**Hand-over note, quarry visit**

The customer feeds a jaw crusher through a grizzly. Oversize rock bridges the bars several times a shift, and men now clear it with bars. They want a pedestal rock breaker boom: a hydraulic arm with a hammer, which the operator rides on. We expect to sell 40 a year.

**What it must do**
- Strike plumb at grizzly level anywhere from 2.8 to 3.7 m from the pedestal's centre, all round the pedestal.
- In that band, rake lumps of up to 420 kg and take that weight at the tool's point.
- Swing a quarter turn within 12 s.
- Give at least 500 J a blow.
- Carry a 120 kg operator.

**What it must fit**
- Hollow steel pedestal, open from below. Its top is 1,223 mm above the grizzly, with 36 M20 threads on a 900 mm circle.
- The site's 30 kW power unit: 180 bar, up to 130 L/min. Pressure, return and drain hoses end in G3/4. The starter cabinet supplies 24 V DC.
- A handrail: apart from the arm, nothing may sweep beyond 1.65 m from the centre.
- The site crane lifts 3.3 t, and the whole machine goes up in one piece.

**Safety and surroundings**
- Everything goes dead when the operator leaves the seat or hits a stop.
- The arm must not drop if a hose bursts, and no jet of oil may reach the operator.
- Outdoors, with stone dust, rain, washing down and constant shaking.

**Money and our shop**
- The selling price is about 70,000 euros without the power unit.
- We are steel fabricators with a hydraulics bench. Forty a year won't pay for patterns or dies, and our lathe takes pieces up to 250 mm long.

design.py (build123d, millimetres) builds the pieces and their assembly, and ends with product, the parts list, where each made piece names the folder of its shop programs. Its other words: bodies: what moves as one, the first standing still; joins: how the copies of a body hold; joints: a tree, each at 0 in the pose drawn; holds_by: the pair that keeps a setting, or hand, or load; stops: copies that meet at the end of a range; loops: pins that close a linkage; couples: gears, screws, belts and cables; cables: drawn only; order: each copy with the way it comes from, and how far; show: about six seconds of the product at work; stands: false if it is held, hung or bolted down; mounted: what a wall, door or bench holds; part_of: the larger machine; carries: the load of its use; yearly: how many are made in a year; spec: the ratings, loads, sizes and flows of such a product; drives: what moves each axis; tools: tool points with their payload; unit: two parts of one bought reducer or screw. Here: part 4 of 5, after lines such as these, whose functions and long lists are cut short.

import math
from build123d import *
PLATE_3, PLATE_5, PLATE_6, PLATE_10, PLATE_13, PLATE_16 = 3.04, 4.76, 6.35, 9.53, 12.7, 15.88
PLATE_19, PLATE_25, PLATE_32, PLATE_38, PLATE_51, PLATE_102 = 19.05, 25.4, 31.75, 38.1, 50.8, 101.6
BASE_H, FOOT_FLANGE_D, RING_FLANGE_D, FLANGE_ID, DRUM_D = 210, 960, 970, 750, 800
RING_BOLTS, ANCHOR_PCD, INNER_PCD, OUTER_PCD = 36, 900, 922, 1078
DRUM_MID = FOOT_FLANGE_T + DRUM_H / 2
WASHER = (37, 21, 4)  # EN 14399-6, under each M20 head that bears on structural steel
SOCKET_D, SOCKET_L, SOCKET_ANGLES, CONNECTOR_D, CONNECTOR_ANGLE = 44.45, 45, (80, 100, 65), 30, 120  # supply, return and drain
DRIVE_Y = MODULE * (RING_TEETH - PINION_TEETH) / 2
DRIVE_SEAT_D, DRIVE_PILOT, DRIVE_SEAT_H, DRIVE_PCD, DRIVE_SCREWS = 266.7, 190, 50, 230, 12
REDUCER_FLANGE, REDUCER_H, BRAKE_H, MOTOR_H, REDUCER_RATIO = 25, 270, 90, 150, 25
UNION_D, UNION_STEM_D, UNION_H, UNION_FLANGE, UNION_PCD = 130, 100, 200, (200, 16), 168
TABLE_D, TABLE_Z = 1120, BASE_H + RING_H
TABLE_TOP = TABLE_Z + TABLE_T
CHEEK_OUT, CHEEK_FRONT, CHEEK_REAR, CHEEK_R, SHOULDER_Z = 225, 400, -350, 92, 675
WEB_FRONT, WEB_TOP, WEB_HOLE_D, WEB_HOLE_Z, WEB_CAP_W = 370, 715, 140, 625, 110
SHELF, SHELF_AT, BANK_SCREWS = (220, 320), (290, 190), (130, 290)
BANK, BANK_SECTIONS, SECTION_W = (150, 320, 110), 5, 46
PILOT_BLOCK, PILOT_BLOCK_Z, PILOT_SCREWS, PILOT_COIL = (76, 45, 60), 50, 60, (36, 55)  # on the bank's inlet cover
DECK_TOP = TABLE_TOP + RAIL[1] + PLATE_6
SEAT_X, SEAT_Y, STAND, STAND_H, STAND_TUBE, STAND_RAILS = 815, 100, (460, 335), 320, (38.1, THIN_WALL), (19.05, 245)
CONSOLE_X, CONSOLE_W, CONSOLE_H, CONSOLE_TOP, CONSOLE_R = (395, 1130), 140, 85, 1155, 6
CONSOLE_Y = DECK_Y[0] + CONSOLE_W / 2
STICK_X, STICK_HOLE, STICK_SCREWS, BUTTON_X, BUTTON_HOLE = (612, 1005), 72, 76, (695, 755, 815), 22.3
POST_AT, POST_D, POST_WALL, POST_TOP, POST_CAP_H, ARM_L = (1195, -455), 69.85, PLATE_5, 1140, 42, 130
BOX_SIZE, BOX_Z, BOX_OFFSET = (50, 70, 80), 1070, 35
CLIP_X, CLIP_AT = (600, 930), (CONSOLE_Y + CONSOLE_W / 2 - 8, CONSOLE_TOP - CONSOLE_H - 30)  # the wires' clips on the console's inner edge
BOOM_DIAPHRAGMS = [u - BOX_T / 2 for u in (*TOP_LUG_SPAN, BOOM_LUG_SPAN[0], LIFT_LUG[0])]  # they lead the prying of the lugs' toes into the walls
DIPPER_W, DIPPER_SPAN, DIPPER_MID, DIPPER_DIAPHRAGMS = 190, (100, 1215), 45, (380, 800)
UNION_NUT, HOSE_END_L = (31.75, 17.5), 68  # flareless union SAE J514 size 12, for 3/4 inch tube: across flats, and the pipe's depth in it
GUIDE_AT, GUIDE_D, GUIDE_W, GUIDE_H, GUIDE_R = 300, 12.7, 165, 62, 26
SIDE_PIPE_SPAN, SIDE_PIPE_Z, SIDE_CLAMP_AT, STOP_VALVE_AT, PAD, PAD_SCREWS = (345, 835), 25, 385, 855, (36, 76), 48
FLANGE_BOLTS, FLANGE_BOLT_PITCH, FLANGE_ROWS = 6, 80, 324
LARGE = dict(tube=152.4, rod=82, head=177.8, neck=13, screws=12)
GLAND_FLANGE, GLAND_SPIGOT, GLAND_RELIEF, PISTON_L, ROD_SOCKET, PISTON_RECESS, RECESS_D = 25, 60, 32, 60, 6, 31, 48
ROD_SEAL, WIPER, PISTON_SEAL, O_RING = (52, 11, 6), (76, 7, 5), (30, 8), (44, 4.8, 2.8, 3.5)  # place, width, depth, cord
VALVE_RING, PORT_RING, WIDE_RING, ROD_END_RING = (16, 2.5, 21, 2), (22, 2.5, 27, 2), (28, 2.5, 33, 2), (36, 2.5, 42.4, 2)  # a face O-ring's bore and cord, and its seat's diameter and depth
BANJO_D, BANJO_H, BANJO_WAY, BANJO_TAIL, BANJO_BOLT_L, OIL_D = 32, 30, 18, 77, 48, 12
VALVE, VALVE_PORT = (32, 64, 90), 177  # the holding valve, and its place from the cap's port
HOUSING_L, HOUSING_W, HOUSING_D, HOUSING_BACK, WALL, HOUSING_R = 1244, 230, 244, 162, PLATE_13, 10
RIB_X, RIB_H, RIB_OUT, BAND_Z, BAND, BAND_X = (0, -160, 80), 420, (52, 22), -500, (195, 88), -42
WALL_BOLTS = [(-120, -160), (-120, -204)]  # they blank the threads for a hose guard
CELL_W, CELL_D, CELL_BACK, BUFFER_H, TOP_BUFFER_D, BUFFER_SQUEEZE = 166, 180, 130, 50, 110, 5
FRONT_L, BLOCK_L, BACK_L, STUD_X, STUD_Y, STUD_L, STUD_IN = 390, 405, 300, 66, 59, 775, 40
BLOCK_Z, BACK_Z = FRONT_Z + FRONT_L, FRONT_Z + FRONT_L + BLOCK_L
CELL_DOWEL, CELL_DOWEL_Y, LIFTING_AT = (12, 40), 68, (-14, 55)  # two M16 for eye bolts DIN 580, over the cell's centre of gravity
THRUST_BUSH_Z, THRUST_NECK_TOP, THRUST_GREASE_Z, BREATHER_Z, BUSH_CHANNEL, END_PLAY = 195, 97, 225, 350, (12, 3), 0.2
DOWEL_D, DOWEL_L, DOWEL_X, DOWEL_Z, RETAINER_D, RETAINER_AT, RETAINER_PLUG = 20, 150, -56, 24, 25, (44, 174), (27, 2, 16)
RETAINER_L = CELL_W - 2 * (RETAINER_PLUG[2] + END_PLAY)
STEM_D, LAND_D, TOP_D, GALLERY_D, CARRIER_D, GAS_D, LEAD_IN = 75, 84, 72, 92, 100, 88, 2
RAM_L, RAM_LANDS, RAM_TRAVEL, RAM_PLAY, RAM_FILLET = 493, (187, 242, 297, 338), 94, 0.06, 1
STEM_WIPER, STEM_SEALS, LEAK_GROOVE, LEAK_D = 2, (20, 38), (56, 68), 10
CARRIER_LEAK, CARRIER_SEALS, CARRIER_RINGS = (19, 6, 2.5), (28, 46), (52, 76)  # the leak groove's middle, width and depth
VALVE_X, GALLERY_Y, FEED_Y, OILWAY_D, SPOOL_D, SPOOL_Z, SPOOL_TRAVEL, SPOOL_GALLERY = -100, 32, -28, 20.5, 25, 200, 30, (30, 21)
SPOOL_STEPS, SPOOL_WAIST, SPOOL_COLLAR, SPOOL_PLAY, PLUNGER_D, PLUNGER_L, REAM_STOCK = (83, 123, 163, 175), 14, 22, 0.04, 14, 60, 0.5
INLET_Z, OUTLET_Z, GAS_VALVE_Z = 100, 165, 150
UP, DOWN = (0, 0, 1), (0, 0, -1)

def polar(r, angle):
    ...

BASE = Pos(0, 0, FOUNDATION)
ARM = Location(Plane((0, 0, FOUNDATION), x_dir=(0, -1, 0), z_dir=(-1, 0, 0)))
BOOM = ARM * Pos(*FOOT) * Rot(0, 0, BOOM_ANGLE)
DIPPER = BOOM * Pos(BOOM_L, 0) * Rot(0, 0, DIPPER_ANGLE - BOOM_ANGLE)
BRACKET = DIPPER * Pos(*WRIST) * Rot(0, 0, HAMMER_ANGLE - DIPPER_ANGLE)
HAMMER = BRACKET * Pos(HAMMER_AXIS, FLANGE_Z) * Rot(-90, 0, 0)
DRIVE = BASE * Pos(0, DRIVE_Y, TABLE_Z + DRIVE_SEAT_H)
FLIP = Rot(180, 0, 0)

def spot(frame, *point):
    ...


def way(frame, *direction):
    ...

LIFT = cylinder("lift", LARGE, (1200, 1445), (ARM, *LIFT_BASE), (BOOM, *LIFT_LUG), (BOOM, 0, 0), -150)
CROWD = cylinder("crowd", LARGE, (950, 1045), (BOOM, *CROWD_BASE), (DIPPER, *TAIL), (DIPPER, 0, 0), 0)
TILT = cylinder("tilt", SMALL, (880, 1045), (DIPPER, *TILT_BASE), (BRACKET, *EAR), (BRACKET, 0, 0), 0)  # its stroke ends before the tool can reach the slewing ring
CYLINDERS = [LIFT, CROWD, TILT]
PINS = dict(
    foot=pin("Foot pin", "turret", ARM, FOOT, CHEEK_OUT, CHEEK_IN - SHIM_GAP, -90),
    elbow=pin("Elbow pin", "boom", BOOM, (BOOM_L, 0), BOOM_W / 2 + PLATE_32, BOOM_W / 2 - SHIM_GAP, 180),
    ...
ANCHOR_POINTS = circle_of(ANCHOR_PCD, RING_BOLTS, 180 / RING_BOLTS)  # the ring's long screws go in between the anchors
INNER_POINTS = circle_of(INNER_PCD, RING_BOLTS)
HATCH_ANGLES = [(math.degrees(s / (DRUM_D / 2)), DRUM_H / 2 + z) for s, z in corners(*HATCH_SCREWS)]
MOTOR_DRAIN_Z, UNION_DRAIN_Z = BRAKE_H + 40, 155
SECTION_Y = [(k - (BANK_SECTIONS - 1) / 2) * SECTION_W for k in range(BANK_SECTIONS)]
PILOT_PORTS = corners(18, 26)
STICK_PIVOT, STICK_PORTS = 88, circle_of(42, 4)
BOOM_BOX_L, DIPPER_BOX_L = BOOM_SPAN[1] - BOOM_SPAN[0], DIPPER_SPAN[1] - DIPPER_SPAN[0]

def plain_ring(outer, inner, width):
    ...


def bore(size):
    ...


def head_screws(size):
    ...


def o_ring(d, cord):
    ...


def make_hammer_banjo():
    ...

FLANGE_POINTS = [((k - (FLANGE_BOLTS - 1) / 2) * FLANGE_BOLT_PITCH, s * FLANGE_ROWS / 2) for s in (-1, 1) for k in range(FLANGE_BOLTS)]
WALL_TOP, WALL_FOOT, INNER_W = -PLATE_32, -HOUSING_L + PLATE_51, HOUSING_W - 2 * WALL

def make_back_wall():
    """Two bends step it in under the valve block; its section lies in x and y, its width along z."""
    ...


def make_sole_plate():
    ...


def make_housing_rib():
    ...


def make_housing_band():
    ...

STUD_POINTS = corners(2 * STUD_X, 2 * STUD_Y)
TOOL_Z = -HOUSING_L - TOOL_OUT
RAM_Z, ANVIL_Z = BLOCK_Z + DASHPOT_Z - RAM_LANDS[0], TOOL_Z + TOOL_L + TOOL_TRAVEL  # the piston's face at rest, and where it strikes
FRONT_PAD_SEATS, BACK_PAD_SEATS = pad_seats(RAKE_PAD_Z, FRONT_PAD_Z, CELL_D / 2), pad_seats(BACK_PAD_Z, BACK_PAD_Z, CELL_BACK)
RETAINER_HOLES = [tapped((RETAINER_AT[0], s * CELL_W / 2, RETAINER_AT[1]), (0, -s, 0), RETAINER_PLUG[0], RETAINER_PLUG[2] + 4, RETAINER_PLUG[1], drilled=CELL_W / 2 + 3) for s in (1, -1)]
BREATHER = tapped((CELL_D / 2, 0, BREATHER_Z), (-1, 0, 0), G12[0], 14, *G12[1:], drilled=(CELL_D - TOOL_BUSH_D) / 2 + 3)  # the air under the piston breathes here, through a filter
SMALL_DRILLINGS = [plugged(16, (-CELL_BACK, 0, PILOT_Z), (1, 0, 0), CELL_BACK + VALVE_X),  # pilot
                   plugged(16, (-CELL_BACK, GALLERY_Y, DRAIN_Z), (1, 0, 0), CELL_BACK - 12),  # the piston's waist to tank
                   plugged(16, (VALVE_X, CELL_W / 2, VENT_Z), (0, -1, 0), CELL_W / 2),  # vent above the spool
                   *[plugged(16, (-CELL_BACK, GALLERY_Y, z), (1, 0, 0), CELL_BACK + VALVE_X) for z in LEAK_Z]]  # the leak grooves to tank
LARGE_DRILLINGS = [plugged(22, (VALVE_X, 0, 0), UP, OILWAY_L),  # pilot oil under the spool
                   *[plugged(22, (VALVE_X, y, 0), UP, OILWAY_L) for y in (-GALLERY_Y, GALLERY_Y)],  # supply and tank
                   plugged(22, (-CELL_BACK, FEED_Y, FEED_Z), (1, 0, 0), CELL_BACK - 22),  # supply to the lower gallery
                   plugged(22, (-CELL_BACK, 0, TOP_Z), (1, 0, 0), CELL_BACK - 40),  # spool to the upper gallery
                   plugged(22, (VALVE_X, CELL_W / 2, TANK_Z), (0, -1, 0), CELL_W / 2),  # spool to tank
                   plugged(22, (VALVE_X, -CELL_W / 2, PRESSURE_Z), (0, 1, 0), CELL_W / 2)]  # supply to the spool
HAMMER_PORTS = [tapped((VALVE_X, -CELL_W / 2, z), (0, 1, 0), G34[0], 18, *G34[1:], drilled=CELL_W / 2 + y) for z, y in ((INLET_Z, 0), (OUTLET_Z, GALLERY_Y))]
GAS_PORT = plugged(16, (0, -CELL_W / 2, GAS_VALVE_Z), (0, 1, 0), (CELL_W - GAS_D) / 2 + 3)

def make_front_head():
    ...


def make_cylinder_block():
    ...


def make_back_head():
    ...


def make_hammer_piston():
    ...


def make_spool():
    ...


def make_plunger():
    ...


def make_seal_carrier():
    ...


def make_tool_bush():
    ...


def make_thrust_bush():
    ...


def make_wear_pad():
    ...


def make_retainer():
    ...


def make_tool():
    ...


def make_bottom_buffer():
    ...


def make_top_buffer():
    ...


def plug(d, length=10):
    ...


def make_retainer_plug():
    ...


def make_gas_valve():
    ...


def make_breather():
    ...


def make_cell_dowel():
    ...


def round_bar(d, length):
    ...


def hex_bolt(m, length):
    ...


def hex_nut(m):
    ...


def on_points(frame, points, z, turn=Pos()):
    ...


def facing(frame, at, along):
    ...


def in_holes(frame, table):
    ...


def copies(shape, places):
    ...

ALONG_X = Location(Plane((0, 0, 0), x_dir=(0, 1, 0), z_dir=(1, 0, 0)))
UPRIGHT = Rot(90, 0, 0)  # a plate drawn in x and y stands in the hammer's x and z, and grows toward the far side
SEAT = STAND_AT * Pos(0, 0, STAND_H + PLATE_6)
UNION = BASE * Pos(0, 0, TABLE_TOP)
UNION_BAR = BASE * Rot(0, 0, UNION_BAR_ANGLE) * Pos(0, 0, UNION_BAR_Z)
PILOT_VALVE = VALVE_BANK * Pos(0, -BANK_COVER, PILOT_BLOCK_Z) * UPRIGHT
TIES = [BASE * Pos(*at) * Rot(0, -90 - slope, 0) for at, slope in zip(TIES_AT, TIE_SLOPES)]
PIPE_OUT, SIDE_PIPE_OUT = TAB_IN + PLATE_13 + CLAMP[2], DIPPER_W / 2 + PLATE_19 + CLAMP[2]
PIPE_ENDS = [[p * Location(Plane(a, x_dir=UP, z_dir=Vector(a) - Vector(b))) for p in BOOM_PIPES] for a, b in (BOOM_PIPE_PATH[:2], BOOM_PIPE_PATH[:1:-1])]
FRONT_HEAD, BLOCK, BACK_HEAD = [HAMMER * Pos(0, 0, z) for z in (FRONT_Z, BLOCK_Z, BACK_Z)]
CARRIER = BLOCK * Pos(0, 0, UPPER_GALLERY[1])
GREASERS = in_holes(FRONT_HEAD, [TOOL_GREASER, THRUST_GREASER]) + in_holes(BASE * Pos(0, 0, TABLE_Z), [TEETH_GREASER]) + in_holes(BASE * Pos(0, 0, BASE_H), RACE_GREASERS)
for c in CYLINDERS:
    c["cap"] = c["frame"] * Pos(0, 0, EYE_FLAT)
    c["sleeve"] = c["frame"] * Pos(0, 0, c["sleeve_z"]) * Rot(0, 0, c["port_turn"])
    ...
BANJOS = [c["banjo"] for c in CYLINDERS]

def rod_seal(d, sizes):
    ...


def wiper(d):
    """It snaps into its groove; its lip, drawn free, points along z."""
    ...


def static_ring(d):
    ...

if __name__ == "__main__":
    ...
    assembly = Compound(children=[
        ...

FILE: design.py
        HAMMER * Pos(0, INNER_W / 2) * UPRIGHT * make_back_wall(),  # Back wall-1
        HAMMER * Pos(0, 0, -HOUSING_L) * make_sole_plate(),  # Sole plate-1
        *copies(make_housing_rib(), [HAMMER * Pos(x, 0, WALL_TOP) * Rot(0, 0, turn) * Pos(-PLATE_25 / 2, HOUSING_W / 2) * ALONG_X for x, turn in zip(RIB_X, (0, 0, 180))]),  # Housing rib
        *copies(make_housing_band(), [HAMMER * Pos(BAND_X, y, BAND_Z) * UPRIGHT for y in (HOUSING_W / 2 + PLATE_25, -HOUSING_W / 2)]),  # Housing band
        *copies(hex_bolt(20, 60), on_points(HAMMER, FLANGE_POINTS, WALL_TOP - WASHER[2], FLIP)),  # Flange bolt
        *copies(hex_bolt(16, 25), on_points(HAMMER * Pos(0, HOUSING_W / 2) * UPRIGHT, WALL_BOLTS, 0, FLIP)),  # Wall bolt
        HAMMER * Pos(0, 0, WALL_FOOT) * make_bottom_buffer(),  # Bottom buffer-1
        BACK_HEAD * Pos(0, 0, BACK_L) * make_top_buffer(),  # Top buffer-1
        FRONT_HEAD * make_front_head(),  # Front head-1
        BLOCK * make_cylinder_block(),  # Cylinder block-1
        BACK_HEAD * make_back_head(),  # Back head-1
        *copies(round_bar(24, STUD_L), on_points(BLOCK, STUD_POINTS, STUD_L - STUD_IN)),  # Tie stud
        *copies(hex_nut(24), on_points(BACK_HEAD, STUD_POINTS, BACK_L)),  # Tie nut
        *copies(make_cell_dowel(), on_points(BLOCK, [(0, s * CELL_DOWEL_Y) for s in (-1, 1)], CELL_DOWEL[1] / 2, FLIP)),  # Cell dowel
        *copies(make_wear_pad(), [facing(FRONT_HEAD, *s) for s in FRONT_PAD_SEATS] + [facing(BACK_HEAD, *s) for s in BACK_PAD_SEATS]),  # Wear pad
        FRONT_HEAD * make_tool_bush(),  # Tool bush-1
        FRONT_HEAD * Pos(0, 0, THRUST_BUSH_Z) * make_thrust_bush(),  # Thrust bush-1
        facing(FRONT_HEAD, (DOWEL_X, -DOWEL_L / 2, DOWEL_Z), (0, 1, 0)) * plain_ring(DOWEL_D, DOWEL_D - 8, DOWEL_L),  # Bush dowel-1
        facing(FRONT_HEAD, (RETAINER_AT[0], -RETAINER_L / 2, RETAINER_AT[1]), (0, 1, 0)) * make_retainer(),  # Retainer-1
        *copies(make_retainer_plug(), in_holes(FRONT_HEAD, RETAINER_HOLES)),  # Retainer plug
        HAMMER * Pos(0, 0, TOOL_Z) * make_tool(),  # Tool-1
        HAMMER * Pos(0, 0, RAM_Z) * make_hammer_piston(),  # Hammer piston-1
        BLOCK * Pos(VALVE_X, 0, SPOOL_Z) * make_spool(),  # Spool-1
        BLOCK * Pos(VALVE_X, 0, SPOOL_Z + SPOOL_STEPS[-1]) * make_plunger(),  # Plunger-1
        CARRIER * make_seal_carrier(),  # Seal carrier-1
        *copies(rod_seal(STEM_D, ROD_SEAL), [BLOCK * Pos(0, 0, z + 0.3) for z in STEM_SEALS]),  # Stem seal
        BLOCK * Pos(0, 0, STEM_WIPER + WIPER[1] - 0.3) * FLIP * wiper(STEM_D),  # Stem wiper-1
        *copies(rod_seal(TOP_D, ROD_SEAL), [CARRIER * Pos(0, 0, z + 0.3) for z in CARRIER_SEALS]),  # Carrier seal
        *copies(static_ring(CARRIER_D), [CARRIER * Pos(0, 0, z + O_RING[1] / 2) for z in CARRIER_RINGS]),  # Carrier ring
        *copies(o_ring(*PORT_RING[:2]), [BLOCK * Pos(VALVE_X, y, BLOCK_L - PORT_RING[3] / 2) for y in (-GALLERY_Y, GALLERY_Y)]),  # Port ring
        BLOCK * Pos(VALVE_X, 0, BLOCK_L - WIDE_RING[3] / 2) * o_ring(*WIDE_RING[:2]),  # Spool ring-1
        *copies(plug(16), in_holes(BLOCK, SMALL_DRILLINGS)),  # Small plug
        *copies(plug(22), in_holes(BLOCK, LARGE_DRILLINGS)),  # Large plug
        facing(BACK_HEAD, GAS_PORT["at"], GAS_PORT["along"]) * make_gas_valve(),  # Gas valve-1
        facing(FRONT_HEAD, BREATHER["at"], BREATHER["along"]) * make_breather(),  # Breather-1
        *copies(make_hammer_banjo(), [p * FLIP for p in in_holes(BACK_HEAD, HAMMER_PORTS)]),  # Hammer banjo
    ])


# ======== Copies by name, and the order of assembly

def n(name, *numbers):
    return [f"{name}-{k}" for k in numbers or (1,)]


def upto(name, count, first=1):
    return n(name, *range(first, first + count))


def put(names, frame=BASE, towards=UP, travel=300):
    return {"put": names, "from": way(frame, *towards), "travel": travel}


def first(names):
    return {"put": names}


def group(name, steps, *how):
    return [{"group": name, "steps": steps}, put(["@" + name], *how) if how else first(["@" + name])]


def members(steps):
    return [c for s in steps for c in (members(s["steps"]) if "steps" in s else s["put"]) if not c.startswith("@")]


def each(names, frame, ways, travel):
    return [put([c], frame, w, travel) for c, w in zip(names, ways)]


def round_about(names, frame, points, lift, reach=120):
    """Screws of a circle that come in from the side, under or over something, and then go home."""
    return [{"put": [c], "path": [[lift * v for v in way(frame, *UP)], [reach * v for v in way(frame, x, y, 0)]]} for c, (x, y) in zip(names, points)]


NEAR, FAR, AHEAD, BEHIND, ABOVE, BELOW = (0, 0, -1), (0, 0, 1), (1, 0, 0), (-1, 0, 0), (0, 1, 0), (0, -1, 0)
BOTH = (NEAR, FAR)
FORK, NOSE = n("Fork plate") + n("Far fork plate"), n("Nose plate", 1, 2)
NUMBER = {name: k + 1 for k, name in enumerate(PINS)}


def bushes_of(name):
    k = NUMBER[name]
    return n("Bush", 2 * k - 1, 2 * k) if k <= 3 else n("Bush", k + 3)


def bushing(name):
    k, frame = NUMBER[name], PINS[name]["frame"]
    return each(bushes_of(name), frame, BOTH, 150) + each(n("Dust seal", 2 * k - 1, 2 * k), frame, BOTH, 60) + each(n("Shim", 2 * k - 1, 2 * k), frame, BOTH, 30)


def pin_copy(name):
    kind = PINS[name]["kind"]
    return f"{kind}-{[k for k in PINS if PINS[k]['kind'] == kind].index(name) + 1}"


def pinning(name):
    k, own = NUMBER[name], PINS[name]["frame"]
    return [put([pin_copy(name)], own, UP, 2 * PINS[name]["grip"] + 30), put(n("Keeper", k), own, AHEAD, 15),
            put(n("Keeper bolt", 2 * k - 1, 2 * k), own, UP, 40), put(n("Grease nipple", k), own, UP, 20), *[put(n("Second nipple", k), own, DOWN, 20)] * (k <= 3)]


def box_steps(link, frame, length, diaphragms, front, laps=()):
    """The diaphragms are welded to both channels while the sides are open; then the sides slide in with their bars and the plates that lap them, and the ends close the box."""
    steps = [first(n(link + " channel")), put(upto(link + " diaphragm", len(diaphragms)), frame, ABOVE, 250), put(n(link + " channel", 2), frame, ABOVE, 100)]
    for k, side in enumerate(BOTH):
        wall = [first(n(link + " side", k + 1)), *each(laps[k:k + 1], frame, [BOTH[1 - k]], 50), put(n(link + " backing", 2 * k + 1, 2 * k + 2), frame, BOTH[1 - k], 50)]
        steps += group(f"{link.lower()} side {k + 1}", wall, frame, AHEAD, length + 20)
    return steps + each(n(link + " end") + front, frame, (BEHIND, AHEAD), 250)


def box_welds(link, diaphragms, front):
    channels, sides = n(link + " channel", 1, 2), n(link + " side", 1, 2)
    return (welds(channels, sides) + welds(n(link + " end"), channels + sides) + welds(upto(link + " diaphragm", len(diaphragms)) + front, channels)
            + welds(sides[:1], n(link + " backing", 1, 2)) + welds(sides[1:], n(link + " backing", 3, 4)))


def welds(these, those, kind="weld"):
    return [[a, b, kind] for a in these for b in those]


def paired(these, those, kind="weld"):
    return [[a, b, kind] for a, b in zip(these, those)]


def cylinder_parts(k):
    c = CYLINDERS[k]
    size, number = ("Large", k + 1) if c["size"] is LARGE else ("Small", 1)
    return {**{part: f"{size} {part}-{number}" for part in ("cap", "cap weld", "sleeve", "gland", "rod seal", "wiper", "back-up ring", "gland ring", "piston", "piston seal", "valve pad")},
            **{part: f"{c['name'].title()} {part}-1" for part in ("barrel", "rod", "pipe")}, "base eye": f"Eye-{2 * k + 1}", "rod eye": f"Eye-{2 * k + 2}",
            "base weld": f"Eye weld-{k + 1}", "rod weld": f"Eye weld-{k + 4}" if c["size"] is LARGE else "Small eye weld-1", "elbow": f"Port elbow-{k + 1}", "tube": f"Port tube-{k + 1}"}


def banjo_steps(k, eye):
    """A bonded seal, the eye, a second seal and the bolt."""
    lower, upper = [put(n("Port seal", j) + n("Port seal lip", j), BANJOS[k], UP, 20) for j in (2 * k + 1, 2 * k + 2)]
    return [lower, *eye, upper, put(n("Banjo bolt", k + 1), BANJOS[k], UP, BANJO_BOLT_L + 10)]


def cylinder_steps(k):
    """The steps, and what of them belongs to the barrel and to the rod."""
    c, p = CYLINDERS[k], cylinder_parts(k)
    name, frame = c["name"], c["frame"]
    port_line = group(name + " port line", [first([p["valve pad"]]), put([p["tube"]], frame, DOWN, 30), put([p["elbow"]], frame, DOWN, 30)], c["valve"], UP, 40)
    barrel = [first([p["barrel"]]), *[put([p[part]], frame, DOWN, 50) for part in ("cap weld", "cap", "base weld", "base eye")], put([p["sleeve"]], frame, UP, 50), *port_line, *bushing(name + "_base")]
    rod = [first([p["rod"]]), *[put([p[part]], frame, UP, 50) for part in ("rod weld", "rod eye")], *bushing(name + "_rod")]
    gland = group(name + " gland", [first([p["gland"]]), put([p["rod seal"]], frame, UP, 50), put([p["wiper"]], frame, UP, 30),
                                    *[put([p[part]], frame, DOWN, 60) for part in ("back-up ring", "gland ring")]], frame, DOWN, c["rod"])
    piston = [*group(name + " piston", [first([p["piston"]]), put([p["piston seal"]], frame, DOWN, 60), put(n("Rod end ring", k + 1), frame, UP, 30)], frame, DOWN, 40), put(n("Piston screw", k + 1), frame, DOWN, 110)]
    feed = group(name + " pipe", [first([p["pipe"]]), put(n("Head banjo", k + 1), frame, UP, 30)])[:1]
    feed += [{"put": [f"@{name} pipe"], "path": [[25 * v for v in way(frame, *UP)], [200 * v for v in way(frame, *polar(1, c["port_turn"] / 2), 0)]]}]
    finish = [*round_about(upto("Gland screw", c["size"]["screws"], 1 + k * LARGE["screws"]), c["gland"], head_screws(c["size"]), 50),
              put(n("Valve ring", k + 1), c["valve"], UP, 30), put(n("Holding valve", k + 1), c["valve"], UP, 30), put(upto("Pad screw", 4, 1 + 4 * k), c["valve"], UP, 70), *banjo_steps(k, feed)]
    return barrel + group(name + " rod", rod + gland + piston, frame, UP, c["head"]) + finish, members(barrel + gland + finish), members(rod + piston)


base_steps = [first(n("Foot flange")), put(n("Drum")), put(n("Union stop"), UNION_BAR, BEHIND, 80), *each(upto("Supply socket", 3), BASE, [(*polar(1, a), 0) for a in SOCKET_ANGLES], 80), put(n("Ring flange")),
              put(n("Control socket"), BASE, (*polar(1, CONNECTOR_ANGLE), 0), 80), put(n("Control socket nut"), BASE, (*polar(-1, CONNECTOR_ANGLE), 0), 40), put(n("Hatch cover"), BASE, AHEAD, 100),
              *each(upto("Hatch screw", 4), BASE, [(*polar(1, a), 0) for a, _ in HATCH_ANGLES], 40),
              *each(upto("Hardened washer", RING_BOLTS), BASE, [(x, y, 0) for x, y in ANCHOR_POINTS], 120), *round_about(upto("Anchor bolt", RING_BOLTS), BASE, ANCHOR_POINTS, 60),
              put(n("Inner ring") + n("Outer ring")),
              *each(upto("Hardened washer", RING_BOLTS, 1 + RING_BOLTS), BASE, [(x, y, 0) for x, y in INNER_POINTS], 120), *round_about(upto("Inner ring screw", RING_BOLTS), BASE, INNER_POINTS, -131)]
turret_steps = [*group("turret", [first(n("Table")), put(n("Drive seat")), put(n("Turret web"), travel=400), put(n("Turret lug", 1, 2), ARM, AHEAD),
                                  *each(n("Cheek", 1, 2), ARM, BOTH, 400), put(n("Web cap"), ARM, AHEAD), put(n("Valve shelf"))], BASE, UP, 100),
                put(n("Ring dowel", 1, 2), travel=80), put(upto("Outer ring bolt", RING_BOLTS), BASE, DOWN, 140), *[put(n("Grease nipple", 10 + k), GREASERS[k], DOWN, 20) for k in range(2, len(GREASERS))]]
union_steps = [put(n("Union housing") + n("Union stem"), travel=1000), put(upto("Union screw", 4), travel=60), put(n("Union bar"), BASE, DOWN, 120), put(upto("Stem bolt", 2), BASE, DOWN, 40)]
drive_steps = [*group("slew drive", [first(n("Reducer case") + n("Reducer output") + n("Reducer input")),
                                     put(n("Pinion"), BASE, DOWN, 100), put(n("Pinion plate"), BASE, DOWN, 30), put(upto("Pinion bolt", 2), BASE, DOWN, 40)], BASE, UP, 900),
               put(upto("Drive screw", DRIVE_SCREWS), travel=400), put(n("Slew motor") + n("Slew motor shaft")), put(upto("Motor screw", 4)), put(n("Valve bank")), put(upto("Bank bolt", 4), travel=40),
               put(n("Pilot valve"), PILOT_VALVE, UP, 60), put(n("Pilot screw", 1, 2), PILOT_VALVE, UP, 70)]
deck_steps = [*group("deck", [first(n("Side rail")), put(n("Bearer", 1, 2)), put(n("Deck foot"), BASE, DOWN), put(n("Side rail", 2)), put(n("End rail", 1, 2)),
                              put(n("Rail cap", 1, 2), BASE, BEHIND, 30), put(n("Rail cap", 3, 4), BASE, AHEAD, 30), put(n("Deck plate")),
                              put(upto("Stand leg", 4)), put(upto("Stand cross rail", 4), travel=350), put(upto("Stand side rail", 4), travel=350), put(n("Seat plate")),
                              put(n("Console post")), put(n("Post cap")), put(n("Box plate"), BASE, ABOVE, 50), put(n("Console stay")), put(n("Console arm"), BASE, BEHIND, 50),
                              *group("console", [first(n("Console")), *each(n("Console end", 1, 2), BASE, (BEHIND, AHEAD), 30)], BASE, UP, 120),
                              put(n("Hose collar", 1, 2), BASE, BELOW, 60)], BASE, AHEAD, 500),
              put(upto("Deck bolt", 6), travel=110), put(n("Hose screen")), put(upto("Screen bolt", 3), travel=400),
              put(n("Seat cushion") + n("Seat back") + n("Headrest"), travel=500), put(upto("Seat bolt", 4), BASE, DOWN, 40),
              put(n("Joystick valve", 1, 2) + n("Joystick lever", 1, 2), travel=200), put(upto("Joystick screw", 8), BASE, DOWN, 260),
              put(n("Emergency stop") + n("Start button") + n("Stop button"), travel=80), put(upto("Button nut", 3), BASE, DOWN, 100), put(n("Cable clip", 1, 2), BASE, DOWN, 30),
              {"put": n("Hose tie", 1, 2), "in_place": "tied"},
              put(n("Terminal box"), BASE, ABOVE, 60), put(n("Fitting screw", 1, 2), BASE, ABOVE, 60), *round_about(n("Seat switch"), BASE, [(0, 1)], -170, STAND[1]), put(n("Fitting screw", 3, 4), BASE, DOWN, 40)]
boom_steps = [*box_steps("Boom", BOOM, BOOM_BOX_L, BOOM_DIAPHRAGMS, n("Boom bulkhead")), put(n("Foot boss", 1), BOOM, BEHIND), put(n("Foot boss", 2), BOOM, FAR), *each(n("Foot plate", 1, 2), BOOM, BOTH, 100), *each(FORK, BOOM, BOTH, 100),
              put(n("Fork web"), BOOM, BELOW), put(n("Boom lug", 1, 2), BOOM, BELOW), put(n("Top lug", 1, 2), BOOM, ABOVE), put(upto("Clamp tab", 4), BOOM, ABOVE), put(n("Hose guide"), BOOM, ABOVE), *bushing("foot")]
dipper_steps = [*box_steps("Dipper", DIPPER, DIPPER_BOX_L, DIPPER_DIAPHRAGMS, n("Nose web"), NOSE), put(n("Wrist boss"), DIPPER, NEAR),
                *group("near head", [first(n("Head plate", 1)), put(n("Head ring", 1, 2), DIPPER, FAR, 60)], DIPPER, NEAR, 100),
                *group("far head", [first(n("Head plate", 2)), put(n("Head ring", 3, 4), DIPPER, NEAR, 60)], DIPPER, FAR, 100),
                put(n("Elbow boss"), DIPPER, NEAR), put(n("Tail web"), DIPPER, ABOVE), put(n("Clamp pad", 1, 3), DIPPER, NEAR, 50), put(n("Clamp pad", 2, 4), DIPPER, FAR, 50), *bushing("elbow"), *bushing("wrist")]
housing_steps = [first(n("Sole plate")), put(n("Front wall"), HAMMER), put(n("Back wall"), HAMMER), put(n("Near wall"), HAMMER, ABOVE), put(n("Far wall"), HAMMER, BELOW), put(n("Housing flange"), HAMMER),
                 put(n("Housing rib", 1, 2) + n("Housing band", 1), HAMMER, ABOVE, 100), put(n("Housing rib", 3) + n("Housing band", 2), HAMMER, BELOW, 100), put(n("Wall bolt", 1, 2), HAMMER, ABOVE, 40),
                 put(n("Bottom buffer"), HAMMER, UP, HOUSING_L)]
PAD_WAYS = [out for _, out in FRONT_PAD_SEATS + BACK_PAD_SEATS]
cell_steps = [first(n("Front head")), put(n("Tool bush"), HAMMER, DOWN, 130), put(n("Thrust bush"), HAMMER, UP, 220), put(n("Bush dowel"), HAMMER, ABOVE, 180),
              put(n("Grease nipple", 10) + n("Breather"), HAMMER, AHEAD, 20), put(n("Grease nipple", 11), HAMMER, BELOW, 20), put(n("Cell dowel", 1, 2), HAMMER, UP, 30),
              put(n("Tool"), HAMMER, DOWN, 330), put(n("Retainer"), HAMMER, ABOVE, 170), *each(n("Retainer plug", 1, 2), HAMMER, (ABOVE, BELOW), 30), put(upto("Tie stud", 4), HAMMER, UP, 60),
              *group("cylinder block", [first(n("Cylinder block")), *each(upto("Small plug", len(SMALL_DRILLINGS)) + upto("Large plug", len(LARGE_DRILLINGS)), HAMMER, [[-v for v in h["along"]] for h in SMALL_DRILLINGS + LARGE_DRILLINGS], 20),
                                        put(n("Stem seal", 2), HAMMER, DOWN, 60), put(n("Stem seal", 1), HAMMER, DOWN, 40), put(n("Stem wiper"), HAMMER, DOWN, 20),
                                        put(n("Hammer piston"), HAMMER, UP, RAM_L + 20), put(n("Spool"), HAMMER, UP, 220), put(n("Plunger"), HAMMER, UP, 60),
                                        *group("carrier", [first(n("Seal carrier")), *each(n("Carrier seal", 1, 2), HAMMER, (DOWN, UP), 50), *each(n("Carrier ring", 1, 2), HAMMER, (DOWN, UP), 40)], HAMMER, UP, 100),
                                        put(n("Port ring", 1, 2) + n("Spool ring"), HAMMER, UP, 30)], HAMMER, UP, STUD_L + 100),
              put(n("Back head"), HAMMER, UP, BACK_L + 60), put(upto("Tie nut", 4), HAMMER, UP, 50), put(n("Gas valve"), HAMMER, BELOW, 30), *each(upto("Wear pad", 8), HAMMER, PAD_WAYS, 30)]
bracket_steps = [first(n("Bracket base")), put(n("Bracket web"), HAMMER), *each(n("Bracket ear", 1, 2), BRACKET, BOTH, 150), *each(n("Bracket cheek", 1, 2), BRACKET, BOTH, 100)]
hammer_steps = [*housing_steps, *group("power cell", cell_steps, HAMMER, UP, -TOOL_Z + 20), put(n("Top buffer"), HAMMER, UP, 80), put(n("Hammer banjo", 1, 2), HAMMER, BELOW, 80),
                *group("bracket", bracket_steps, HAMMER, UP, 50), *each(upto("Hardened washer", 2 * FLANGE_BOLTS, 1 + 2 * RING_BOLTS), HAMMER, [(0, y, 0) for _, y in FLANGE_POINTS], 120),
                *round_about(upto("Flange bolt", 2 * FLANGE_BOLTS), HAMMER, [(0, y) for _, y in FLANGE_POINTS], -70)]
boom_pipe_steps = [step for k, side in enumerate(BOTH) for step in (
    put(n("Twin clamp", 2 * k + 1, 2 * k + 2), BOOM, side, 60), put(n("Boom pipe", 2 * k + 1, 2 * k + 2), BOOM, side, 100), put(n("Twin clamp", 2 * k + 5, 2 * k + 6), BOOM, side, 60),
    put(n("Twin cover", 2 * k + 1, 2 * k + 2), BOOM, side, 60), put(n("Clamp bolt", 2 * k + 1, 2 * k + 2), BOOM, side, 60))] + [put(n("Hose end", k + 1), end, UP, 30) for k, end in enumerate(PIPE_ENDS[0] + PIPE_ENDS[1])]
dipper_pipe_steps = [step for k, side in enumerate(BOTH) for step in (
    put(n("Pipe clamp", k + 1), DIPPER, side, 60), put(n("Dipper pipe", k + 1), DIPPER, side, 100), put(n("Shut-off valve", k + 1), DIPPER, AHEAD, 40), put(n("Valve screw", 2 * k + 1, 2 * k + 2), DIPPER, side, 70),
    put(n("Pipe clamp", k + 3), DIPPER, side, 60), put(n("Clamp cover", k + 1), DIPPER, side, 60), put(n("Clamp bolt", 2 * k + 5, 2 * k + 6), DIPPER, side, 60),
    {"put": n("Hose end", 9 + k), "path": [[30 * v for v in way(DIPPER, *BEHIND)], [120 * v for v in way(DIPPER, *side)]]})]
(lift_steps, *lift_bodies), (crowd_steps, *crowd_bodies), (tilt_steps, *tilt_bodies) = map(cylinder_steps, range(3))
pin_steps = {name: pinning(name) for name in PINS}


def pinned(body):
    return members([step for name, p in PINS.items() if p["body"] == body for step in pin_steps[name]])


def without(names, *others):
    return [c for c in names if not any(c in other for other in others)]


SMALL_BODIES = {"pinion": n("Reducer output") + n("Pinion") + n("Pinion plate") + upto("Pinion bolt", 2), "slew rotor": n("Slew motor shaft") + n("Reducer input"),
                "hammer piston": n("Hammer piston"), "spool": n("Spool") + n("Plunger"), "tool": n("Tool"), "right stick": n("Joystick lever", 1), "left stick": n("Joystick lever", 2)}
STILL = n("Union stem") + n("Union bar") + upto("Stem bolt", 2)


# ======== Joints

def angle_at(c, length):
    """The angle at the pivot between a cylinder's two pins when it is so long, and its lever in metres."""
    a, b = [((c["frame"] * Pos(0, 0, z)).position - c["pivot"]).length for z in (0, c["length"])]
    angle = math.acos((a * a + b * b - length * length) / (2 * a * b))
    return math.degrees(angle), a * b * math.sin(angle) / length / 1000


def swing(c, sign):
    return sorted(round(sign * (angle_at(c, length)[0] - angle_at(c, c["length"])[0]), 1) for length in (c["closed"] + 2, c["closed"] + c["stroke"] - 2))


WORKING_BAR, RELIEF_BAR = 180, 210


def cylinder_drive(joint, k, pulls, litres):
    """Rated at mid-stroke with the working pressure on the side that lifts; the peak at the relief pressure. The holding valve is its brake."""
    c, p = CYLINDERS[k], cylinder_parts(k)
    full = math.pi / 4 * bore(c["size"]) ** 2
    area, lever = full - pulls * math.pi / 4 * c["size"]["rod"] ** 2, angle_at(c, c["closed"] + c["stroke"] / 2)[1]
    return {"joint": joint, "by": [p["barrel"], p["piston"]], "rated": round(area * WORKING_BAR / 10 * lever, -2), "peak": round(area * RELIEF_BAR / 10 * lever, -2),
            "speed": round(math.degrees(litres * 1000 / 60 / full / lever)), "brake": True}


def cylinder_flows(c):
    """Oil from the valve's pad to the piston's face, and from the head port to its ring."""
    r = (bore(c["size"]) + c["size"]["rod"]) / 4
    return [{"of": "oil", "bar": RELIEF_BAR, "in": spot(c[port], 0, 0, -6), "out": spot(c["piston"], r, 0, z), "bore": 8} for port, z in (("valve", -10), ("banjo", PISTON_L + 10))]


PIN_AXIS, HAMMER_UP = way(ARM, *FAR), way(HAMMER, *UP)


def hinge(name, on, moves, at, axis=PIN_AXIS, **more):
    return {"name": name, "type": "hinge", "on": on, "moves": moves, "at": at, "axis": axis, **more}


def slide(name, on, at, axis, low, high, **more):
    return {"name": name, "type": "slide", "on": on, "moves": name, "at": at, "axis": axis, "range": [round(low, 2), round(high, 2)], **more}


# Each axis of the arm is moved and held by the oil in its cylinder, and ends where the piston meets the cap or the gland.
arm_joints, cylinder_joints, cylinder_stops, cylinder_loops, cylinder_joins = [], [], [], [], []
for k, (axis, on, moves, sign) in enumerate((("boom", "turret", "boom", 1), ("dipper", "boom", "dipper", -1), ("tilt", "dipper", "hammer", -1))):
    c, p = CYLINDERS[k], cylinder_parts(k)
    name, low = c["name"], c["closed"] - c["length"]
    arm_joints += [hinge(axis, on, moves, list(c["pivot"]), range=swing(c, sign))]
    cylinder_joints += [hinge(name + " barrel", on, name + " barrel", spot(c["frame"], 0, 0, 0)), slide(name + " rod", name + " barrel", spot(c["frame"], 0, 0, c["head"]), way(c["frame"], *UP), low, low + c["stroke"])]
    cylinder_stops += [{"joint": name + " rod", "at": round(at, 2), "between": [p["piston"], p[end]]} for at, end in ((low, "cap"), (low + c["stroke"], "gland"))]
    cylinder_loops += [{"between": [name + " rod", moves], "at": spot(c["frame"], 0, 0, c["length"]), "axis": PIN_AXIS}]
    for chain in (("base eye", "base weld", "cap", "cap weld", "barrel", "sleeve"), ("cap", "elbow", "tube", "valve pad", "barrel"), ("rod", "rod weld", "rod eye")):
        cylinder_joins += paired([p[a] for a in chain], [p[b] for b in chain[1:]])
    cylinder_joins += welds(n("Holding valve", k + 1) + n("Head banjo", k + 1), [p["pipe"]], "crimp")

BOSSES = [*n("Foot boss", 1, 2), *n("Elbow boss") * 2, *n("Wrist boss") * 2]
SEATS = BOSSES + upto("Eye", 6)
SEAL_SEATS = BOSSES + [eye for eye in upto("Eye", 6) for _ in BOTH]
WALLS = n("Near wall") + n("Far wall") + n("Front wall") + n("Back wall")

# Welds are MAG fillets with a throat of 6, or 0.7 of a thinner wall; a head sleeve has a full fillet of throat 9 on its barrel, and each fork plate
# a throat of 10 all round, on box and bulkhead. The port lines are TIG-welded. The box links' long seams and the joint of the two foot bosses are
# butt welds on edges bevelled by hand; along the nose plates those seams run into the plates. These bevels and beads aren't drawn
# Eyes and caps are butt-welded in machined grooves that their spigots back; that weld metal is drawn, and is dressed flush and tested by ultrasound.
# Base and turret are stress-relieved before their seats are faced; barrels and sleeves are honed as one after the last weld.
# The M20 joints are drawn to 170 kN on bare steel: their joint faces and washer seats are masked. A washer presses with 245 MPa, and bedding takes
# under a tenth of the preload. Against the hammer's shaking, every screw, nut and plug is set in thread locker.
joins = [
    *welds(n("Drum"), n("Foot flange") + n("Ring flange") + n("Union stop") + upto("Supply socket", 3)), *welds(n("Ring dowel", 1, 2), n("Table") + n("Outer ring"), "press"),
    *welds(n("Table"), n("Drive seat") + n("Turret web") + n("Turret lug", 1, 2) + n("Cheek", 1, 2)), *welds(n("Turret web"), n("Turret lug", 1, 2) + n("Cheek", 1, 2) + n("Web cap")),
    *welds(n("Web cap"), n("Cheek", 1, 2)), *welds(n("Cheek"), n("Valve shelf")),
    *welds(n("Side rail", 1, 2), n("Bearer", 1, 2) + n("End rail", 1, 2)), *welds(n("Deck foot"), n("Side rail") + n("Bearer", 1, 2)), *paired(upto("Rail cap", 4), n("End rail", 1, 2, 1, 2)),
    *welds(n("Deck plate"), n("Side rail", 1, 2) + n("End rail", 1, 2) + upto("Stand leg", 4) + n("Console post") + n("Console stay")), *welds(n("Seat plate"), upto("Stand leg", 4)),
    *paired(upto("Stand cross rail", 4) * 2, n("Stand leg", 1, 4, 1, 4, 2, 3, 2, 3)), *paired(upto("Stand side rail", 4) * 2, n("Stand leg", 1, 2, 1, 2, 4, 3, 4, 3)),
    *welds(n("Console post"), n("Post cap") + n("Box plate") + n("Console arm")), *welds(n("Console"), n("Console end", 1, 2) + n("Console arm") + n("Console stay")),
    *welds(n("Hose collar", 1, 2), n("Console stay"), "clamp"),
    *welds(n("Cable clip", 1, 2), n("Console"), "clamp"),
    *box_welds("Boom", BOOM_DIAPHRAGMS, n("Boom bulkhead")), *welds(n("Foot plate", 1, 2) + FORK, n("Boom channel", 1, 2)), *paired(n("Foot plate", 1, 2) + FORK, n("Boom side", 1, 2, 1, 2)),
    *welds(n("Boom bulkhead"), FORK + n("Boom side", 1, 2) + n("Fork web")), *welds(FORK, n("Fork web")),
    *paired(n("Foot boss", 1, 2, 1), n("Foot plate", 1, 2) + n("Foot boss", 2)), *welds(n("Boom lug", 1, 2), n("Boom channel", 1)),
    *welds(n("Top lug", 1, 2) + upto("Clamp tab", 4) + n("Hose guide"), n("Boom channel", 2)),
    *box_welds("Dipper", DIPPER_DIAPHRAGMS, n("Nose web")), *welds(n("Head plate", 1, 2), n("Dipper channel", 1, 2) + n("Elbow boss") + n("Tail web")), *paired(n("Head plate", 1, 2), n("Dipper side", 1, 2)),
    *paired(upto("Head ring", 4), n("Head plate", 1, 1, 2, 2)), *paired(upto("Clamp pad", 4), n("Dipper side", 1, 2, 1, 2)),
    *paired(NOSE, n("Dipper side", 1, 2)), *welds(NOSE, n("Dipper channel", 1, 2) + n("Nose web") + n("Wrist boss")),
    *welds(n("Bracket base"), n("Bracket web") + n("Bracket ear", 1, 2) + n("Bracket cheek", 1, 2)), *welds(n("Bracket web"), n("Bracket ear", 1, 2)), *paired(n("Bracket ear", 1, 2), n("Bracket cheek", 1, 2)),
    *welds(n("Sole plate") + n("Housing flange"), WALLS), *welds(WALLS[:2], WALLS[2:]), *welds(upto("Housing rib", 3), n("Housing flange")),
    *welds(n("Near wall"), n("Housing rib", 1, 2) + n("Housing band", 1)), *welds(n("Far wall"), n("Housing rib", 3) + n("Housing band", 2)),
    *cylinder_joins, *paired(upto("Bush", 12), SEATS, "press"), *paired(upto("Dust seal", 18), SEAL_SEATS, "press"),
    *welds(n("Front head"), n("Tool bush") + n("Thrust bush") + n("Bush dowel") + n("Cell dowel", 1, 2) + upto("Wear pad", 4), "press"), *welds(n("Back head"), upto("Wear pad", 4, 5), "press"),
    ["Plunger-1", "Spool-1", "rests"],  # supply pressure holds it down, and returns the spool through it
    *paired(upto("Hose end", 10) + n("Shut-off valve", 1, 2), upto("Boom pipe", 4) * 2 + n("Dipper pipe", 1, 2) * 2, "crimp"),  # cutting rings that their union nuts drive into the pipes
    *paired(upto("Boom pipe", 4) * 2 + n("Dipper pipe", 1, 2), n("Twin clamp", 1, 1, 3, 3, 2, 2, 4, 4) + n("Pipe clamp", 1, 2), "clamp"),
]


# ======== Hoses and wires

def line(d, *legs, finish="black rubber", start=None, end=None):
    """A hose through legs of (body, frame, points...); start and end are its headings there, in the first and the last frame."""
    stations = [(body, Vector(spot(frame, *p))) for body, frame, *points in legs for p in points]
    at = [p for _, p in stations]
    runs = [(b - a).normalized() for a, b in zip(at, at[1:])]
    ways = [(a + b).normalized() for a, b in zip(runs[:1] + runs, runs + runs[-1:])]
    if start:
        ways[0] = Vector(way(legs[0][1], *start))
    if end:
        ways[-1] = Vector(way(legs[-1][1], *end))
    return {"d": d, "finish": finish, "through": [[body, [round(v, 1) for v in p], [round(v, 3) for v in w]] for (body, p), w in zip(stations, ways)]}


SUPPLY_D, MAIN_D, HOSE_D, PILOT_D, WIRE_D = 30, 26, 20, 13, 9  # hoses DN19, DN16, DN12 and DN6, all for 250 bar or more
BURST_SLEEVE, LOWER_TIER, UPPER_TIER = 1, 123, 149  # the sleeves' wall, and the hoses' two heights in the boom's guide
BANK_TOP = SHOULDER_Z + PLATE_13 + BANK[2] + 28
SPOOL_END = (SHELF_AT[0] + BANK[0] / 2 + 30, SHOULDER_Z + PLATE_13 + BANK[2] / 2)


def sleeved(d, *legs, **ends):
    """A pressure hose that comes within a metre of the operator runs in a woven burst sleeve to ISO 3457, which is clamped over both its fittings."""
    return line(d + 2 * BURST_SLEEVE, *legs, finish="black fabric", **ends)


def over_foot(section, s, v, w):
    """From a port of the valve bank, in an arch over the boom's foot and through the guide; s is -1 for the near side."""
    x, y = SHELF_AT[0] - 32 * s, SHELF_AT[1] + SECTION_Y[section]
    return [("turret", BASE, (x, y, BANK_TOP), (x - 25, y - 5, 1020), (130 - s * w, y - 170, 1225 + 12 * section)), ("boom", BOOM, (120, v + 70, s * w - 20), (GUIDE_AT, v, s * w))]


def valve_port(c, s):
    return (c["name"] + " barrel", c["valve"], (0, -s * (VALVE[1] / 2 + 13), VALVE[0] / 2))

def pipe_end(end, s, upper):
    """The tail of a hose end on the boom: at the rear (0) or the front (1), on the near (-1) or the far side."""
    return ("boom", PIPE_ENDS[end][s + 1 + upper], (0, 0, HOSE_END_L))


def on_deck(*points):
    return [(x, y, DECK_TOP + 13) for x, y in points]


PILOTED = ((2, 0), (4, 1))  # the sections that the right and the left stick work, sideways and fore and aft


def pilot(k):
    """Opposite ports of a joystick go to the two ends of one spool; the hose to the far end arches over the bank, between two sections."""
    stick, (dx, dy), section = STICK_X[k // 4], STICK_PORTS[k % 4], PILOTED[k // 4][k % 2]
    x, y, spread, cap = stick + dx, CONSOLE_Y + dy, 15 * (k - 3.5), SHELF_AT[1] + SECTION_Y[section]
    tied = [(p * Pos(0.5 * dx, 0.5 * dy)).position - BASE.position for p in TIES]
    across = [(x - 90, y + 5, 950 - dx), (stick - 215, CONSOLE_Y + 10 + 0.6 * dy, 925 - 0.6 * dx), *tied] if k > 3 else [(585 + spread, -405 + dy, 760)]
    gap, far = cap + SECTION_W / 2 * (-1 if section == 4 else 1), k % 4 > 1
    last = ([(490, gap - 15, 690), (420, gap, 850), (SHELF_AT[0], gap, 885), (212, (gap + cap) / 2, 835), (2 * SHELF_AT[0] - SPOOL_END[0] + 15, cap, SPOOL_END[1] + 18)] if far
            else [(500, cap - 30, 640), (SPOOL_END[0], cap, SPOOL_END[1])])
    return line(PILOT_D, ("turret", BASE, (x, y, CONSOLE_TOP - 143), *across, (440 + spread, -400 + dy, 560 - spread / 2), (335 + spread, -290, 490 - spread / 3),
                          (400 + spread, -60, 500), *last), start=DOWN, end=DOWN if far else BEHIND)


def pilot_supply(x, s):
    """Pilot pressure from the pilot valve to a joystick, or the joystick's drain."""
    across = [(x - 190, CONSOLE_Y + 15 + 8 * s, 990), (640, -378 + 8 * s, 880)] if x > SEAT_X else [(x - 130, CONSOLE_Y + 20 + 8 * s, 960)]
    dx, dz = PILOT_PORTS[2 * (x > SEAT_X) + (s > 0 if x < SEAT_X else s < 0)]
    return line(PILOT_D, ("turret", BASE, (x - STICK_HOLE / 2 + 2, CONSOLE_Y + 8 * s, CONSOLE_TOP - 102), *across, (450, -330 + 8 * s, 745 + dz), (325 + dx, -175, 738 + dz)),
                ("turret", PILOT_VALVE, (dx, dz, PILOT_BLOCK[1] + 15)), start=BEHIND, end=DOWN)


BOX_X, BOX_Y = POST_AT[0] + BOX_OFFSET, POST_AT[1] + POST_D / 2 + PLATE_6 + BOX_SIZE[0] / 2
BOX_FOOT = BOX_Z - BOX_SIZE[2] / 2


def to_terminals(s, up=0):
    """A cable's way along the deck's inner edge and under the console, clear of the operator's feet, with a drip loop below the terminal box; up is 1 for the upper tier."""
    points = [(275 + 8 * s, 150, DECK_TOP + 35), *on_deck((262 + 8 * s, 20), (262 + 8 * s, -120)), (275 + 8 * s, -270, DECK_TOP + 45), (340, -360 + 8 * s, 590), (470, -362 + 8 * s, 950),
              *[(x, CLIP_AT[0] + 6 * s, CLIP_AT[1] - 6) for x in CLIP_X], (1100, -372 + 8 * s, 965), (BOX_X - 55, BOX_Y + 8 * s, 950)]
    return [(x, y, z + 12 * up) for x, y, z in points] + [(BOX_X - 12 - 13 * up, BOX_Y + 8 * s, BOX_FOOT)]


# Oil, up to 180 bar and 130 L/min from a 30 kW power unit with a constant-power pump: supply sockets, rotary union, valve bank.
#   Section 1 feeds the lift cylinder, 2 the crowd cylinder, 3 the tilt cylinder (60, 60 and 38 L/min, each through its holding valve),
#   4 the hammer (80 L/min, by the shut-off valves), 5 the slew motor (20 L/min), whose relief block also lifts the brake.
# Pilot oil, 30 bar from the bank's reducing valve: through the pilot valve, which shuts it off and vents it when it has no current,
#   to both joysticks, and from them to both ends of the spools of sections 1, 2, 3 and 5.
# Drain, without pressure: from the joysticks, the pilot valve and the slew motor's case, by the union's third passage to a socket of its own.
# 24 V DC, safety extra-low voltage, through a 4 A fuse in the starter cabinet: control socket, slip ring, terminal box.
#   Enabling chain, all in series: +24 V, emergency stop (first NC), stop button (first NC), seat switch, the safety relay (3 NO, 6 A) in the terminal box.
#     The start button goes only to that relay's monitored reset: it sets the relay on being let go, and bridges no part of the chain.
#     From the end of the chain, two of the relay's contacts in series feed the pilot valve (0.9 A) and the right stick's thumb button,
#     which switches the hammer's solenoid (1.3 A) on section 4.
#   Pump chain, all in series: +24 V, emergency stop (second NC), stop button (second NC), the relay's third contact, which no holding contact bridges,
#     and the coils of the two contactors (0.5 A) that lie in series before the pump's motor. Three poles of the socket carry both chains.
#   So an empty seat or either stop button takes the current from relay, pilot valve, hammer and pump, whatever is pressed;
#     and nothing starts again until the operator is seated and has pressed start.
cables = [
    *[line(d, ("base", BASE, (*polar(DRUM_D / 2 - 30, a), DRUM_MID), (*polar(UNION_STEM_D / 2, 90 + 3 * (a - 90)), 140)), start=(*polar(-1, a), 0), end=(*polar(-1, 90 + 3 * (a - 90)), 0))
      for a, d in zip(SOCKET_ANGLES, (SUPPLY_D, SUPPLY_D, HOSE_D))],
    line(PILOT_D, ("turret", PILOT_VALVE, (-PILOT_BLOCK[0] / 2 - 15, 0, PILOT_BLOCK[1] / 2)), ("turret", BASE, (160, 12, 700), (150, 5, 560)), ("turret", UNION, (85, 0, UNION_DRAIN_Z)), start=BEHIND, end=BEHIND),
    line(PILOT_D, ("turret", DRIVE, (-74, 0, REDUCER_H + MOTOR_DRAIN_Z)), ("turret", BASE, (-140, 280, 720), (-145, 70, 540)), ("turret", UNION, (-85, 0, UNION_DRAIN_Z)), start=BEHIND, end=AHEAD),
    *[sleeved(SUPPLY_D, ("turret", BASE, (28 * s, 85, TABLE_TOP + 120), (29 * s, 170, 500), (30 * s + 15, 220, 600), (75 + 35 * s, 235, 820), (140 + 25 * s, 390, 975 - 10 * s), (205 + 28 * s, 565, 950), (275 + 24 * s, 560, 795),
                    (SHELF_AT[0] + 24 * s, SHELF_AT[1] + BANK[1] / 2 + 20, SPOOL_END[1])), start=ABOVE, end=BELOW) for s in (-1, 1)],
    *[sleeved(18, ("turret", BASE, (SHELF_AT[0] + 32 * s, SHELF_AT[1] + SECTION_Y[4], BANK_TOP), (180 + 16 * s, 310 + 18 * s, 990 + 20 * s),
                (66, DRIVE_Y + 24 * s, TABLE_Z + DRIVE_SEAT_H + REDUCER_H + BRAKE_H + 145)), start=UP, end=DOWN) for s in (-1, 1)],
    sleeved(10, ("turret", DRIVE, (85, 0, REDUCER_H + BRAKE_H + 70), (150, 0, REDUCER_H + BRAKE_H + 15), (105, 0, REDUCER_H + BRAKE_H / 2)), start=AHEAD, end=BEHIND),
    sleeved(HOSE_D, *over_foot(0, -1, LOWER_TIER, 48), ("boom", BOOM, (520, 128, -75), (660, 100, -142), (745, -30, -152), (700, -150, -150), (530, -230, -115), (465, -320, -80)), valve_port(LIFT, -1), start=UP),
    sleeved(HOSE_D, ("turret", BASE, (SHELF_AT[0] - 32, SHELF_AT[1] + SECTION_Y[0], BANK_TOP), (205, 98, 925), (100, 80, 900), (30, 20, 770), (-25, -110, 665), (-25, -WEB_FRONT, WEB_HOLE_Z), (-55, -560, 665)),
         valve_port(LIFT, 1), start=UP),  # through the turret's web
    *[sleeved(HOSE_D, *over_foot(1, s, LOWER_TIER, 16), ("boom", BOOM, (520, 128, 16 * s), (760, 140, 16 * s), (980, 205, 22 * s), (1200, 335, 34 * s)), valve_port(CROWD, s), start=UP, end=AHEAD) for s in (-1, 1)],
    *[sleeved(HOSE_D, *over_foot(2, s, UPPER_TIER, 16), ("boom", BOOM, (520, 215, 60 * s)), pipe_end(0, s, True), start=UP, end=DOWN) for s in (-1, 1)],
    *[sleeved(MAIN_D, *over_foot(3, s, UPPER_TIER, 46), ("boom", BOOM, (540, 152, 145 * s)), pipe_end(0, s, False), start=UP, end=DOWN) for s in (-1, 1)],
    *[line(HOSE_D, pipe_end(1, s, True), ("boom", BOOM, (2400, 300, 130 * s)), ("dipper", DIPPER, *loop), valve_port(TILT, s), start=UP)
      for s, loop in ((-1, [(-345, 120, -150), (-205, 240, -152), (-30, 295, -150), (150, 335, -105)]), (1, [(-300, 40, 140), (-130, 125, 135), (70, 130, 135), (225, 215, 115)]))],
    *[line(MAIN_D, pipe_end(1, s, False), ("boom", BOOM, (2400, 140, 170 * s)), ("dipper", DIPPER, (-70, 60, 172 * s), (85, 62, 176 * s), (SIDE_PIPE_SPAN[0] - HOSE_END_L, SIDE_PIPE_Z, SIDE_PIPE_OUT * s)),
           start=UP, end=AHEAD) for s in (-1, 1)],
    *[line(MAIN_D, ("dipper", DIPPER, (STOP_VALVE_AT + 100, SIDE_PIPE_Z, SIDE_PIPE_OUT * s), *way_round), ("hammer", HAMMER, (-335 - 20 * s, -235 - 15 * s, 30), (-425, -295, BACK_Z + z + 25), (-340, -225, BACK_Z + z - 70),
                                                                                                                (VALVE_X - 19, -CELL_W / 2 - 55, BACK_Z + z)), start=AHEAD, end=AHEAD)
      for s, z, way_round in ((-1, INLET_Z, [(1090, -15, -122), (1175, -105, -60), (1250, -130, 80)]), (1, OUTLET_Z, [(1130, 0, 150), (1270, -70, 205)]))],
    *[pilot(k) for k in range(8)],
    *[pilot_supply(x, s) for x in STICK_X for s in (-1, 1)],
    line(12, ("base", BASE, (*polar(DRUM_D / 2 - PLATE_16 - 12, CONNECTOR_ANGLE), DRUM_MID), (*polar(UNION_STEM_D / 2, 160), 140)), start=(*polar(-1, CONNECTOR_ANGLE), 0), end=(*polar(-1, 160), 0)),
    line(12, ("turret", BASE, (0, 0, TABLE_TOP + UNION_H + 60), (70, 70, 730), (140, 300, 725), (250, 440, 670), (300, 380, 520), *to_terminals(-1)), start=UP, end=UP),
    line(WIRE_D, ("turret", BASE, (SPOOL_END[0], SHELF_AT[1] + SECTION_Y[3], SPOOL_END[1]), (455, 265, 660), (350, 280, 530), *to_terminals(1)), start=AHEAD, end=UP),
    line(WIRE_D, ("turret", PILOT_VALVE, (PILOT_BLOCK[0] / 2 + PILOT_COIL[1], 0, PILOT_BLOCK[1] / 2)), ("turret", BASE, (450, 20, 665), (320, 30, 530), *to_terminals(-1, 1)[2:]), start=AHEAD, end=UP),
    line(WIRE_D, ("turret", SEAT, (0, 0, -PLATE_6 - 20), (-60, 0, -170), (-STAND[0] / 2, -10, -260)), ("turret", BASE, *on_deck((400, 60), (300, -30)), *to_terminals(1, 1)[3:]), start=DOWN, end=UP),
    line(WIRE_D, ("turret", BASE, (BOX_X - BOX_SIZE[1] / 2, BOX_Y + 20, BOX_Z - 33), (1100, -366, 1002), (STICK_X[0] + 150, -385, 1005), (STICK_X[0] + STICK_HOLE / 2 - 1, CONSOLE_Y, CONSOLE_TOP - 102)), start=BEHIND, end=BEHIND),
    *[line(WIRE_D, ("turret", BASE, (BOX_X - BOX_SIZE[1] / 2, BOX_Y + 10 * (k - 1), BOX_Z - 33), (1100, -378 + 4 * k, 1020 - 6 * k), (x + 110, -388, 1015 - 6 * k), (x, CONSOLE_Y, CONSOLE_TOP - 47)), start=BEHIND, end=UP) for k, x in enumerate(BUTTON_X)],
]


# ======== Pieces

RED, DARK, GREY, BLACK, WORN, RUST, PLUM = "#e8120f paint", "#16222f paint", "#7f8285 paint", "#15181c paint", "#7d7a78 paint", "#8a4a30 paint", "#3b2f38 paint"
S355, S235, CHROMOLY, CASE_STEEL, IRON = "structural steel S355", "mild steel S235", "alloy steel 42CrMo4", "case-hardening steel 16MnCr5", "ductile iron"
ZINC = "zinc steel"


def made(material, finish, *names):
    return {name: {"folder": name.lower().replace(" ", "_"), "material": material, "finish": finish} for name in names}


def bought(name, material, finish, grams, *threads):
    return {"bought": name, "material": material, "finish": finish, "grams": grams, **({"threads": list(threads)} if threads else {})}


def thread(male, d, pitch, start, end):
    return {"male": male, "d": d, "pitch": pitch, "from": list(start), "to": list(end)}


def seal(name, grams, material="TPU", finish="blue"):
    return bought(name, material, finish, grams)


def ring_name(d):
    return {"bought": f"ORING {round(d - 2 * O_RING[2] - 0.5)}x{O_RING[3]}"}


SLEWING_RING = "four-point ball slewing bearing 1000 with inner teeth m6 z139, lip seals and greasers"
SLEW_DRIVE, SLEW_MOTOR = "two-stage planetary slewing reducer 25:1, 4000 N m, eccentric pilot", "hydraulic orbit motor 80 cm3 with spring brake and cross-port relief at 120 bar"
ROTARY_UNION = "hydraulic rotary union 2 x G3/4 250 bar and G1/2 drain, with slip ring 8 x 10 A"
WELD_WIRE = "MAG filler ISO 14341-A G 46 4 M21 4Si1, as deposited"
BONDED_SEAL = "bonded seal G 1/2, 21.54 x 28.58 x 2.49, nitrile, 400 bar"
SEAT_UNIT, JOYSTICK = "operator's seat with headrest", "hydraulic pilot joystick valve, two axes, spring centred, 30 bar, with a thumb button 24 V 3 A"

pieces = {
    **made(S355, DARK, "Foot flange", "Drum", "Ring flange", "Union bar", "Union stop", "Supply socket", "Eye", "Large cap", "Small cap", "Lift barrel", "Crowd barrel", "Tilt barrel", "Large sleeve", "Small sleeve",
           "Large valve pad", "Small valve pad", "Port elbow", "Port tube", "Lift pipe", "Crowd pipe", "Tilt pipe"),
    **made(S355, RED, "Table", "Cheek", "Turret web", "Web cap", "Turret lug", "Valve shelf", "Drive seat", "Boom channel", "Boom side", "Boom diaphragm", "Boom end", "Foot plate", "Foot boss",
           "Boom bulkhead", "Fork plate", "Far fork plate", "Fork web", "Boom lug", "Top lug", "Clamp tab", "Dipper channel", "Dipper side", "Dipper diaphragm", "Dipper end", "Head plate", "Head ring", "Tail web", "Elbow boss", "Nose plate", "Wrist boss",
           "Nose web", "Clamp pad", "Bracket base", "Bracket cheek", "Bracket ear", "Bracket web", "Keeper"),
    **made(S235, RED, "Boom backing", "Dipper backing", "Hose guide"),
    **made(S235, GREY, "Hatch cover", "End rail", "Side rail", "Bearer", "Rail cap", "Deck foot", "Deck plate"),
    **made(S235, BLACK, "Stand leg", "Stand cross rail", "Stand side rail", "Seat plate", "Hose screen", "Console stay", "Post cap", "Box plate", "Console arm"),
    **made(S235, RUST, "Console post"), **made(S235, PLUM, "Console", "Console end"), **made(S355, DARK, "Boom pipe", "Dipper pipe"),
    **made(S355, WORN, "Housing flange", "Near wall", "Far wall", "Front wall", "Back wall", "Sole plate", "Housing rib", "Housing band"),
    **made(S355, "steel", "Pinion plate", "Shim"), **made(S355, "chrome", "Lift rod", "Crowd rod", "Tilt rod"),
    **made(CHROMOLY, RED, "Wrist pin", "Head pin", "Ear pin"),  # their ends are painted with the arm
    **made(CHROMOLY, "blackened steel", "Foot pin", "Elbow pin", "Lug pin", "Tool", "Retainer", "Front head", "Back head"), **made(CASE_STEEL, "blackened steel", "Cylinder block"),
    **made(CHROMOLY, "steel", "Hammer piston", "Seal carrier"),
    **made(CASE_STEEL, "steel", "Pinion", "Spool", "Plunger", "Tool bush", "Thrust bush"),
    **made(IRON, DARK, "Large gland", "Small gland"), **made(IRON, "cast iron", "Large piston", "Small piston"),
    **made("phosphor bronze", "bronze", "Bush"), **made("acetal (POM)", "white plastic", "Wear pad"),
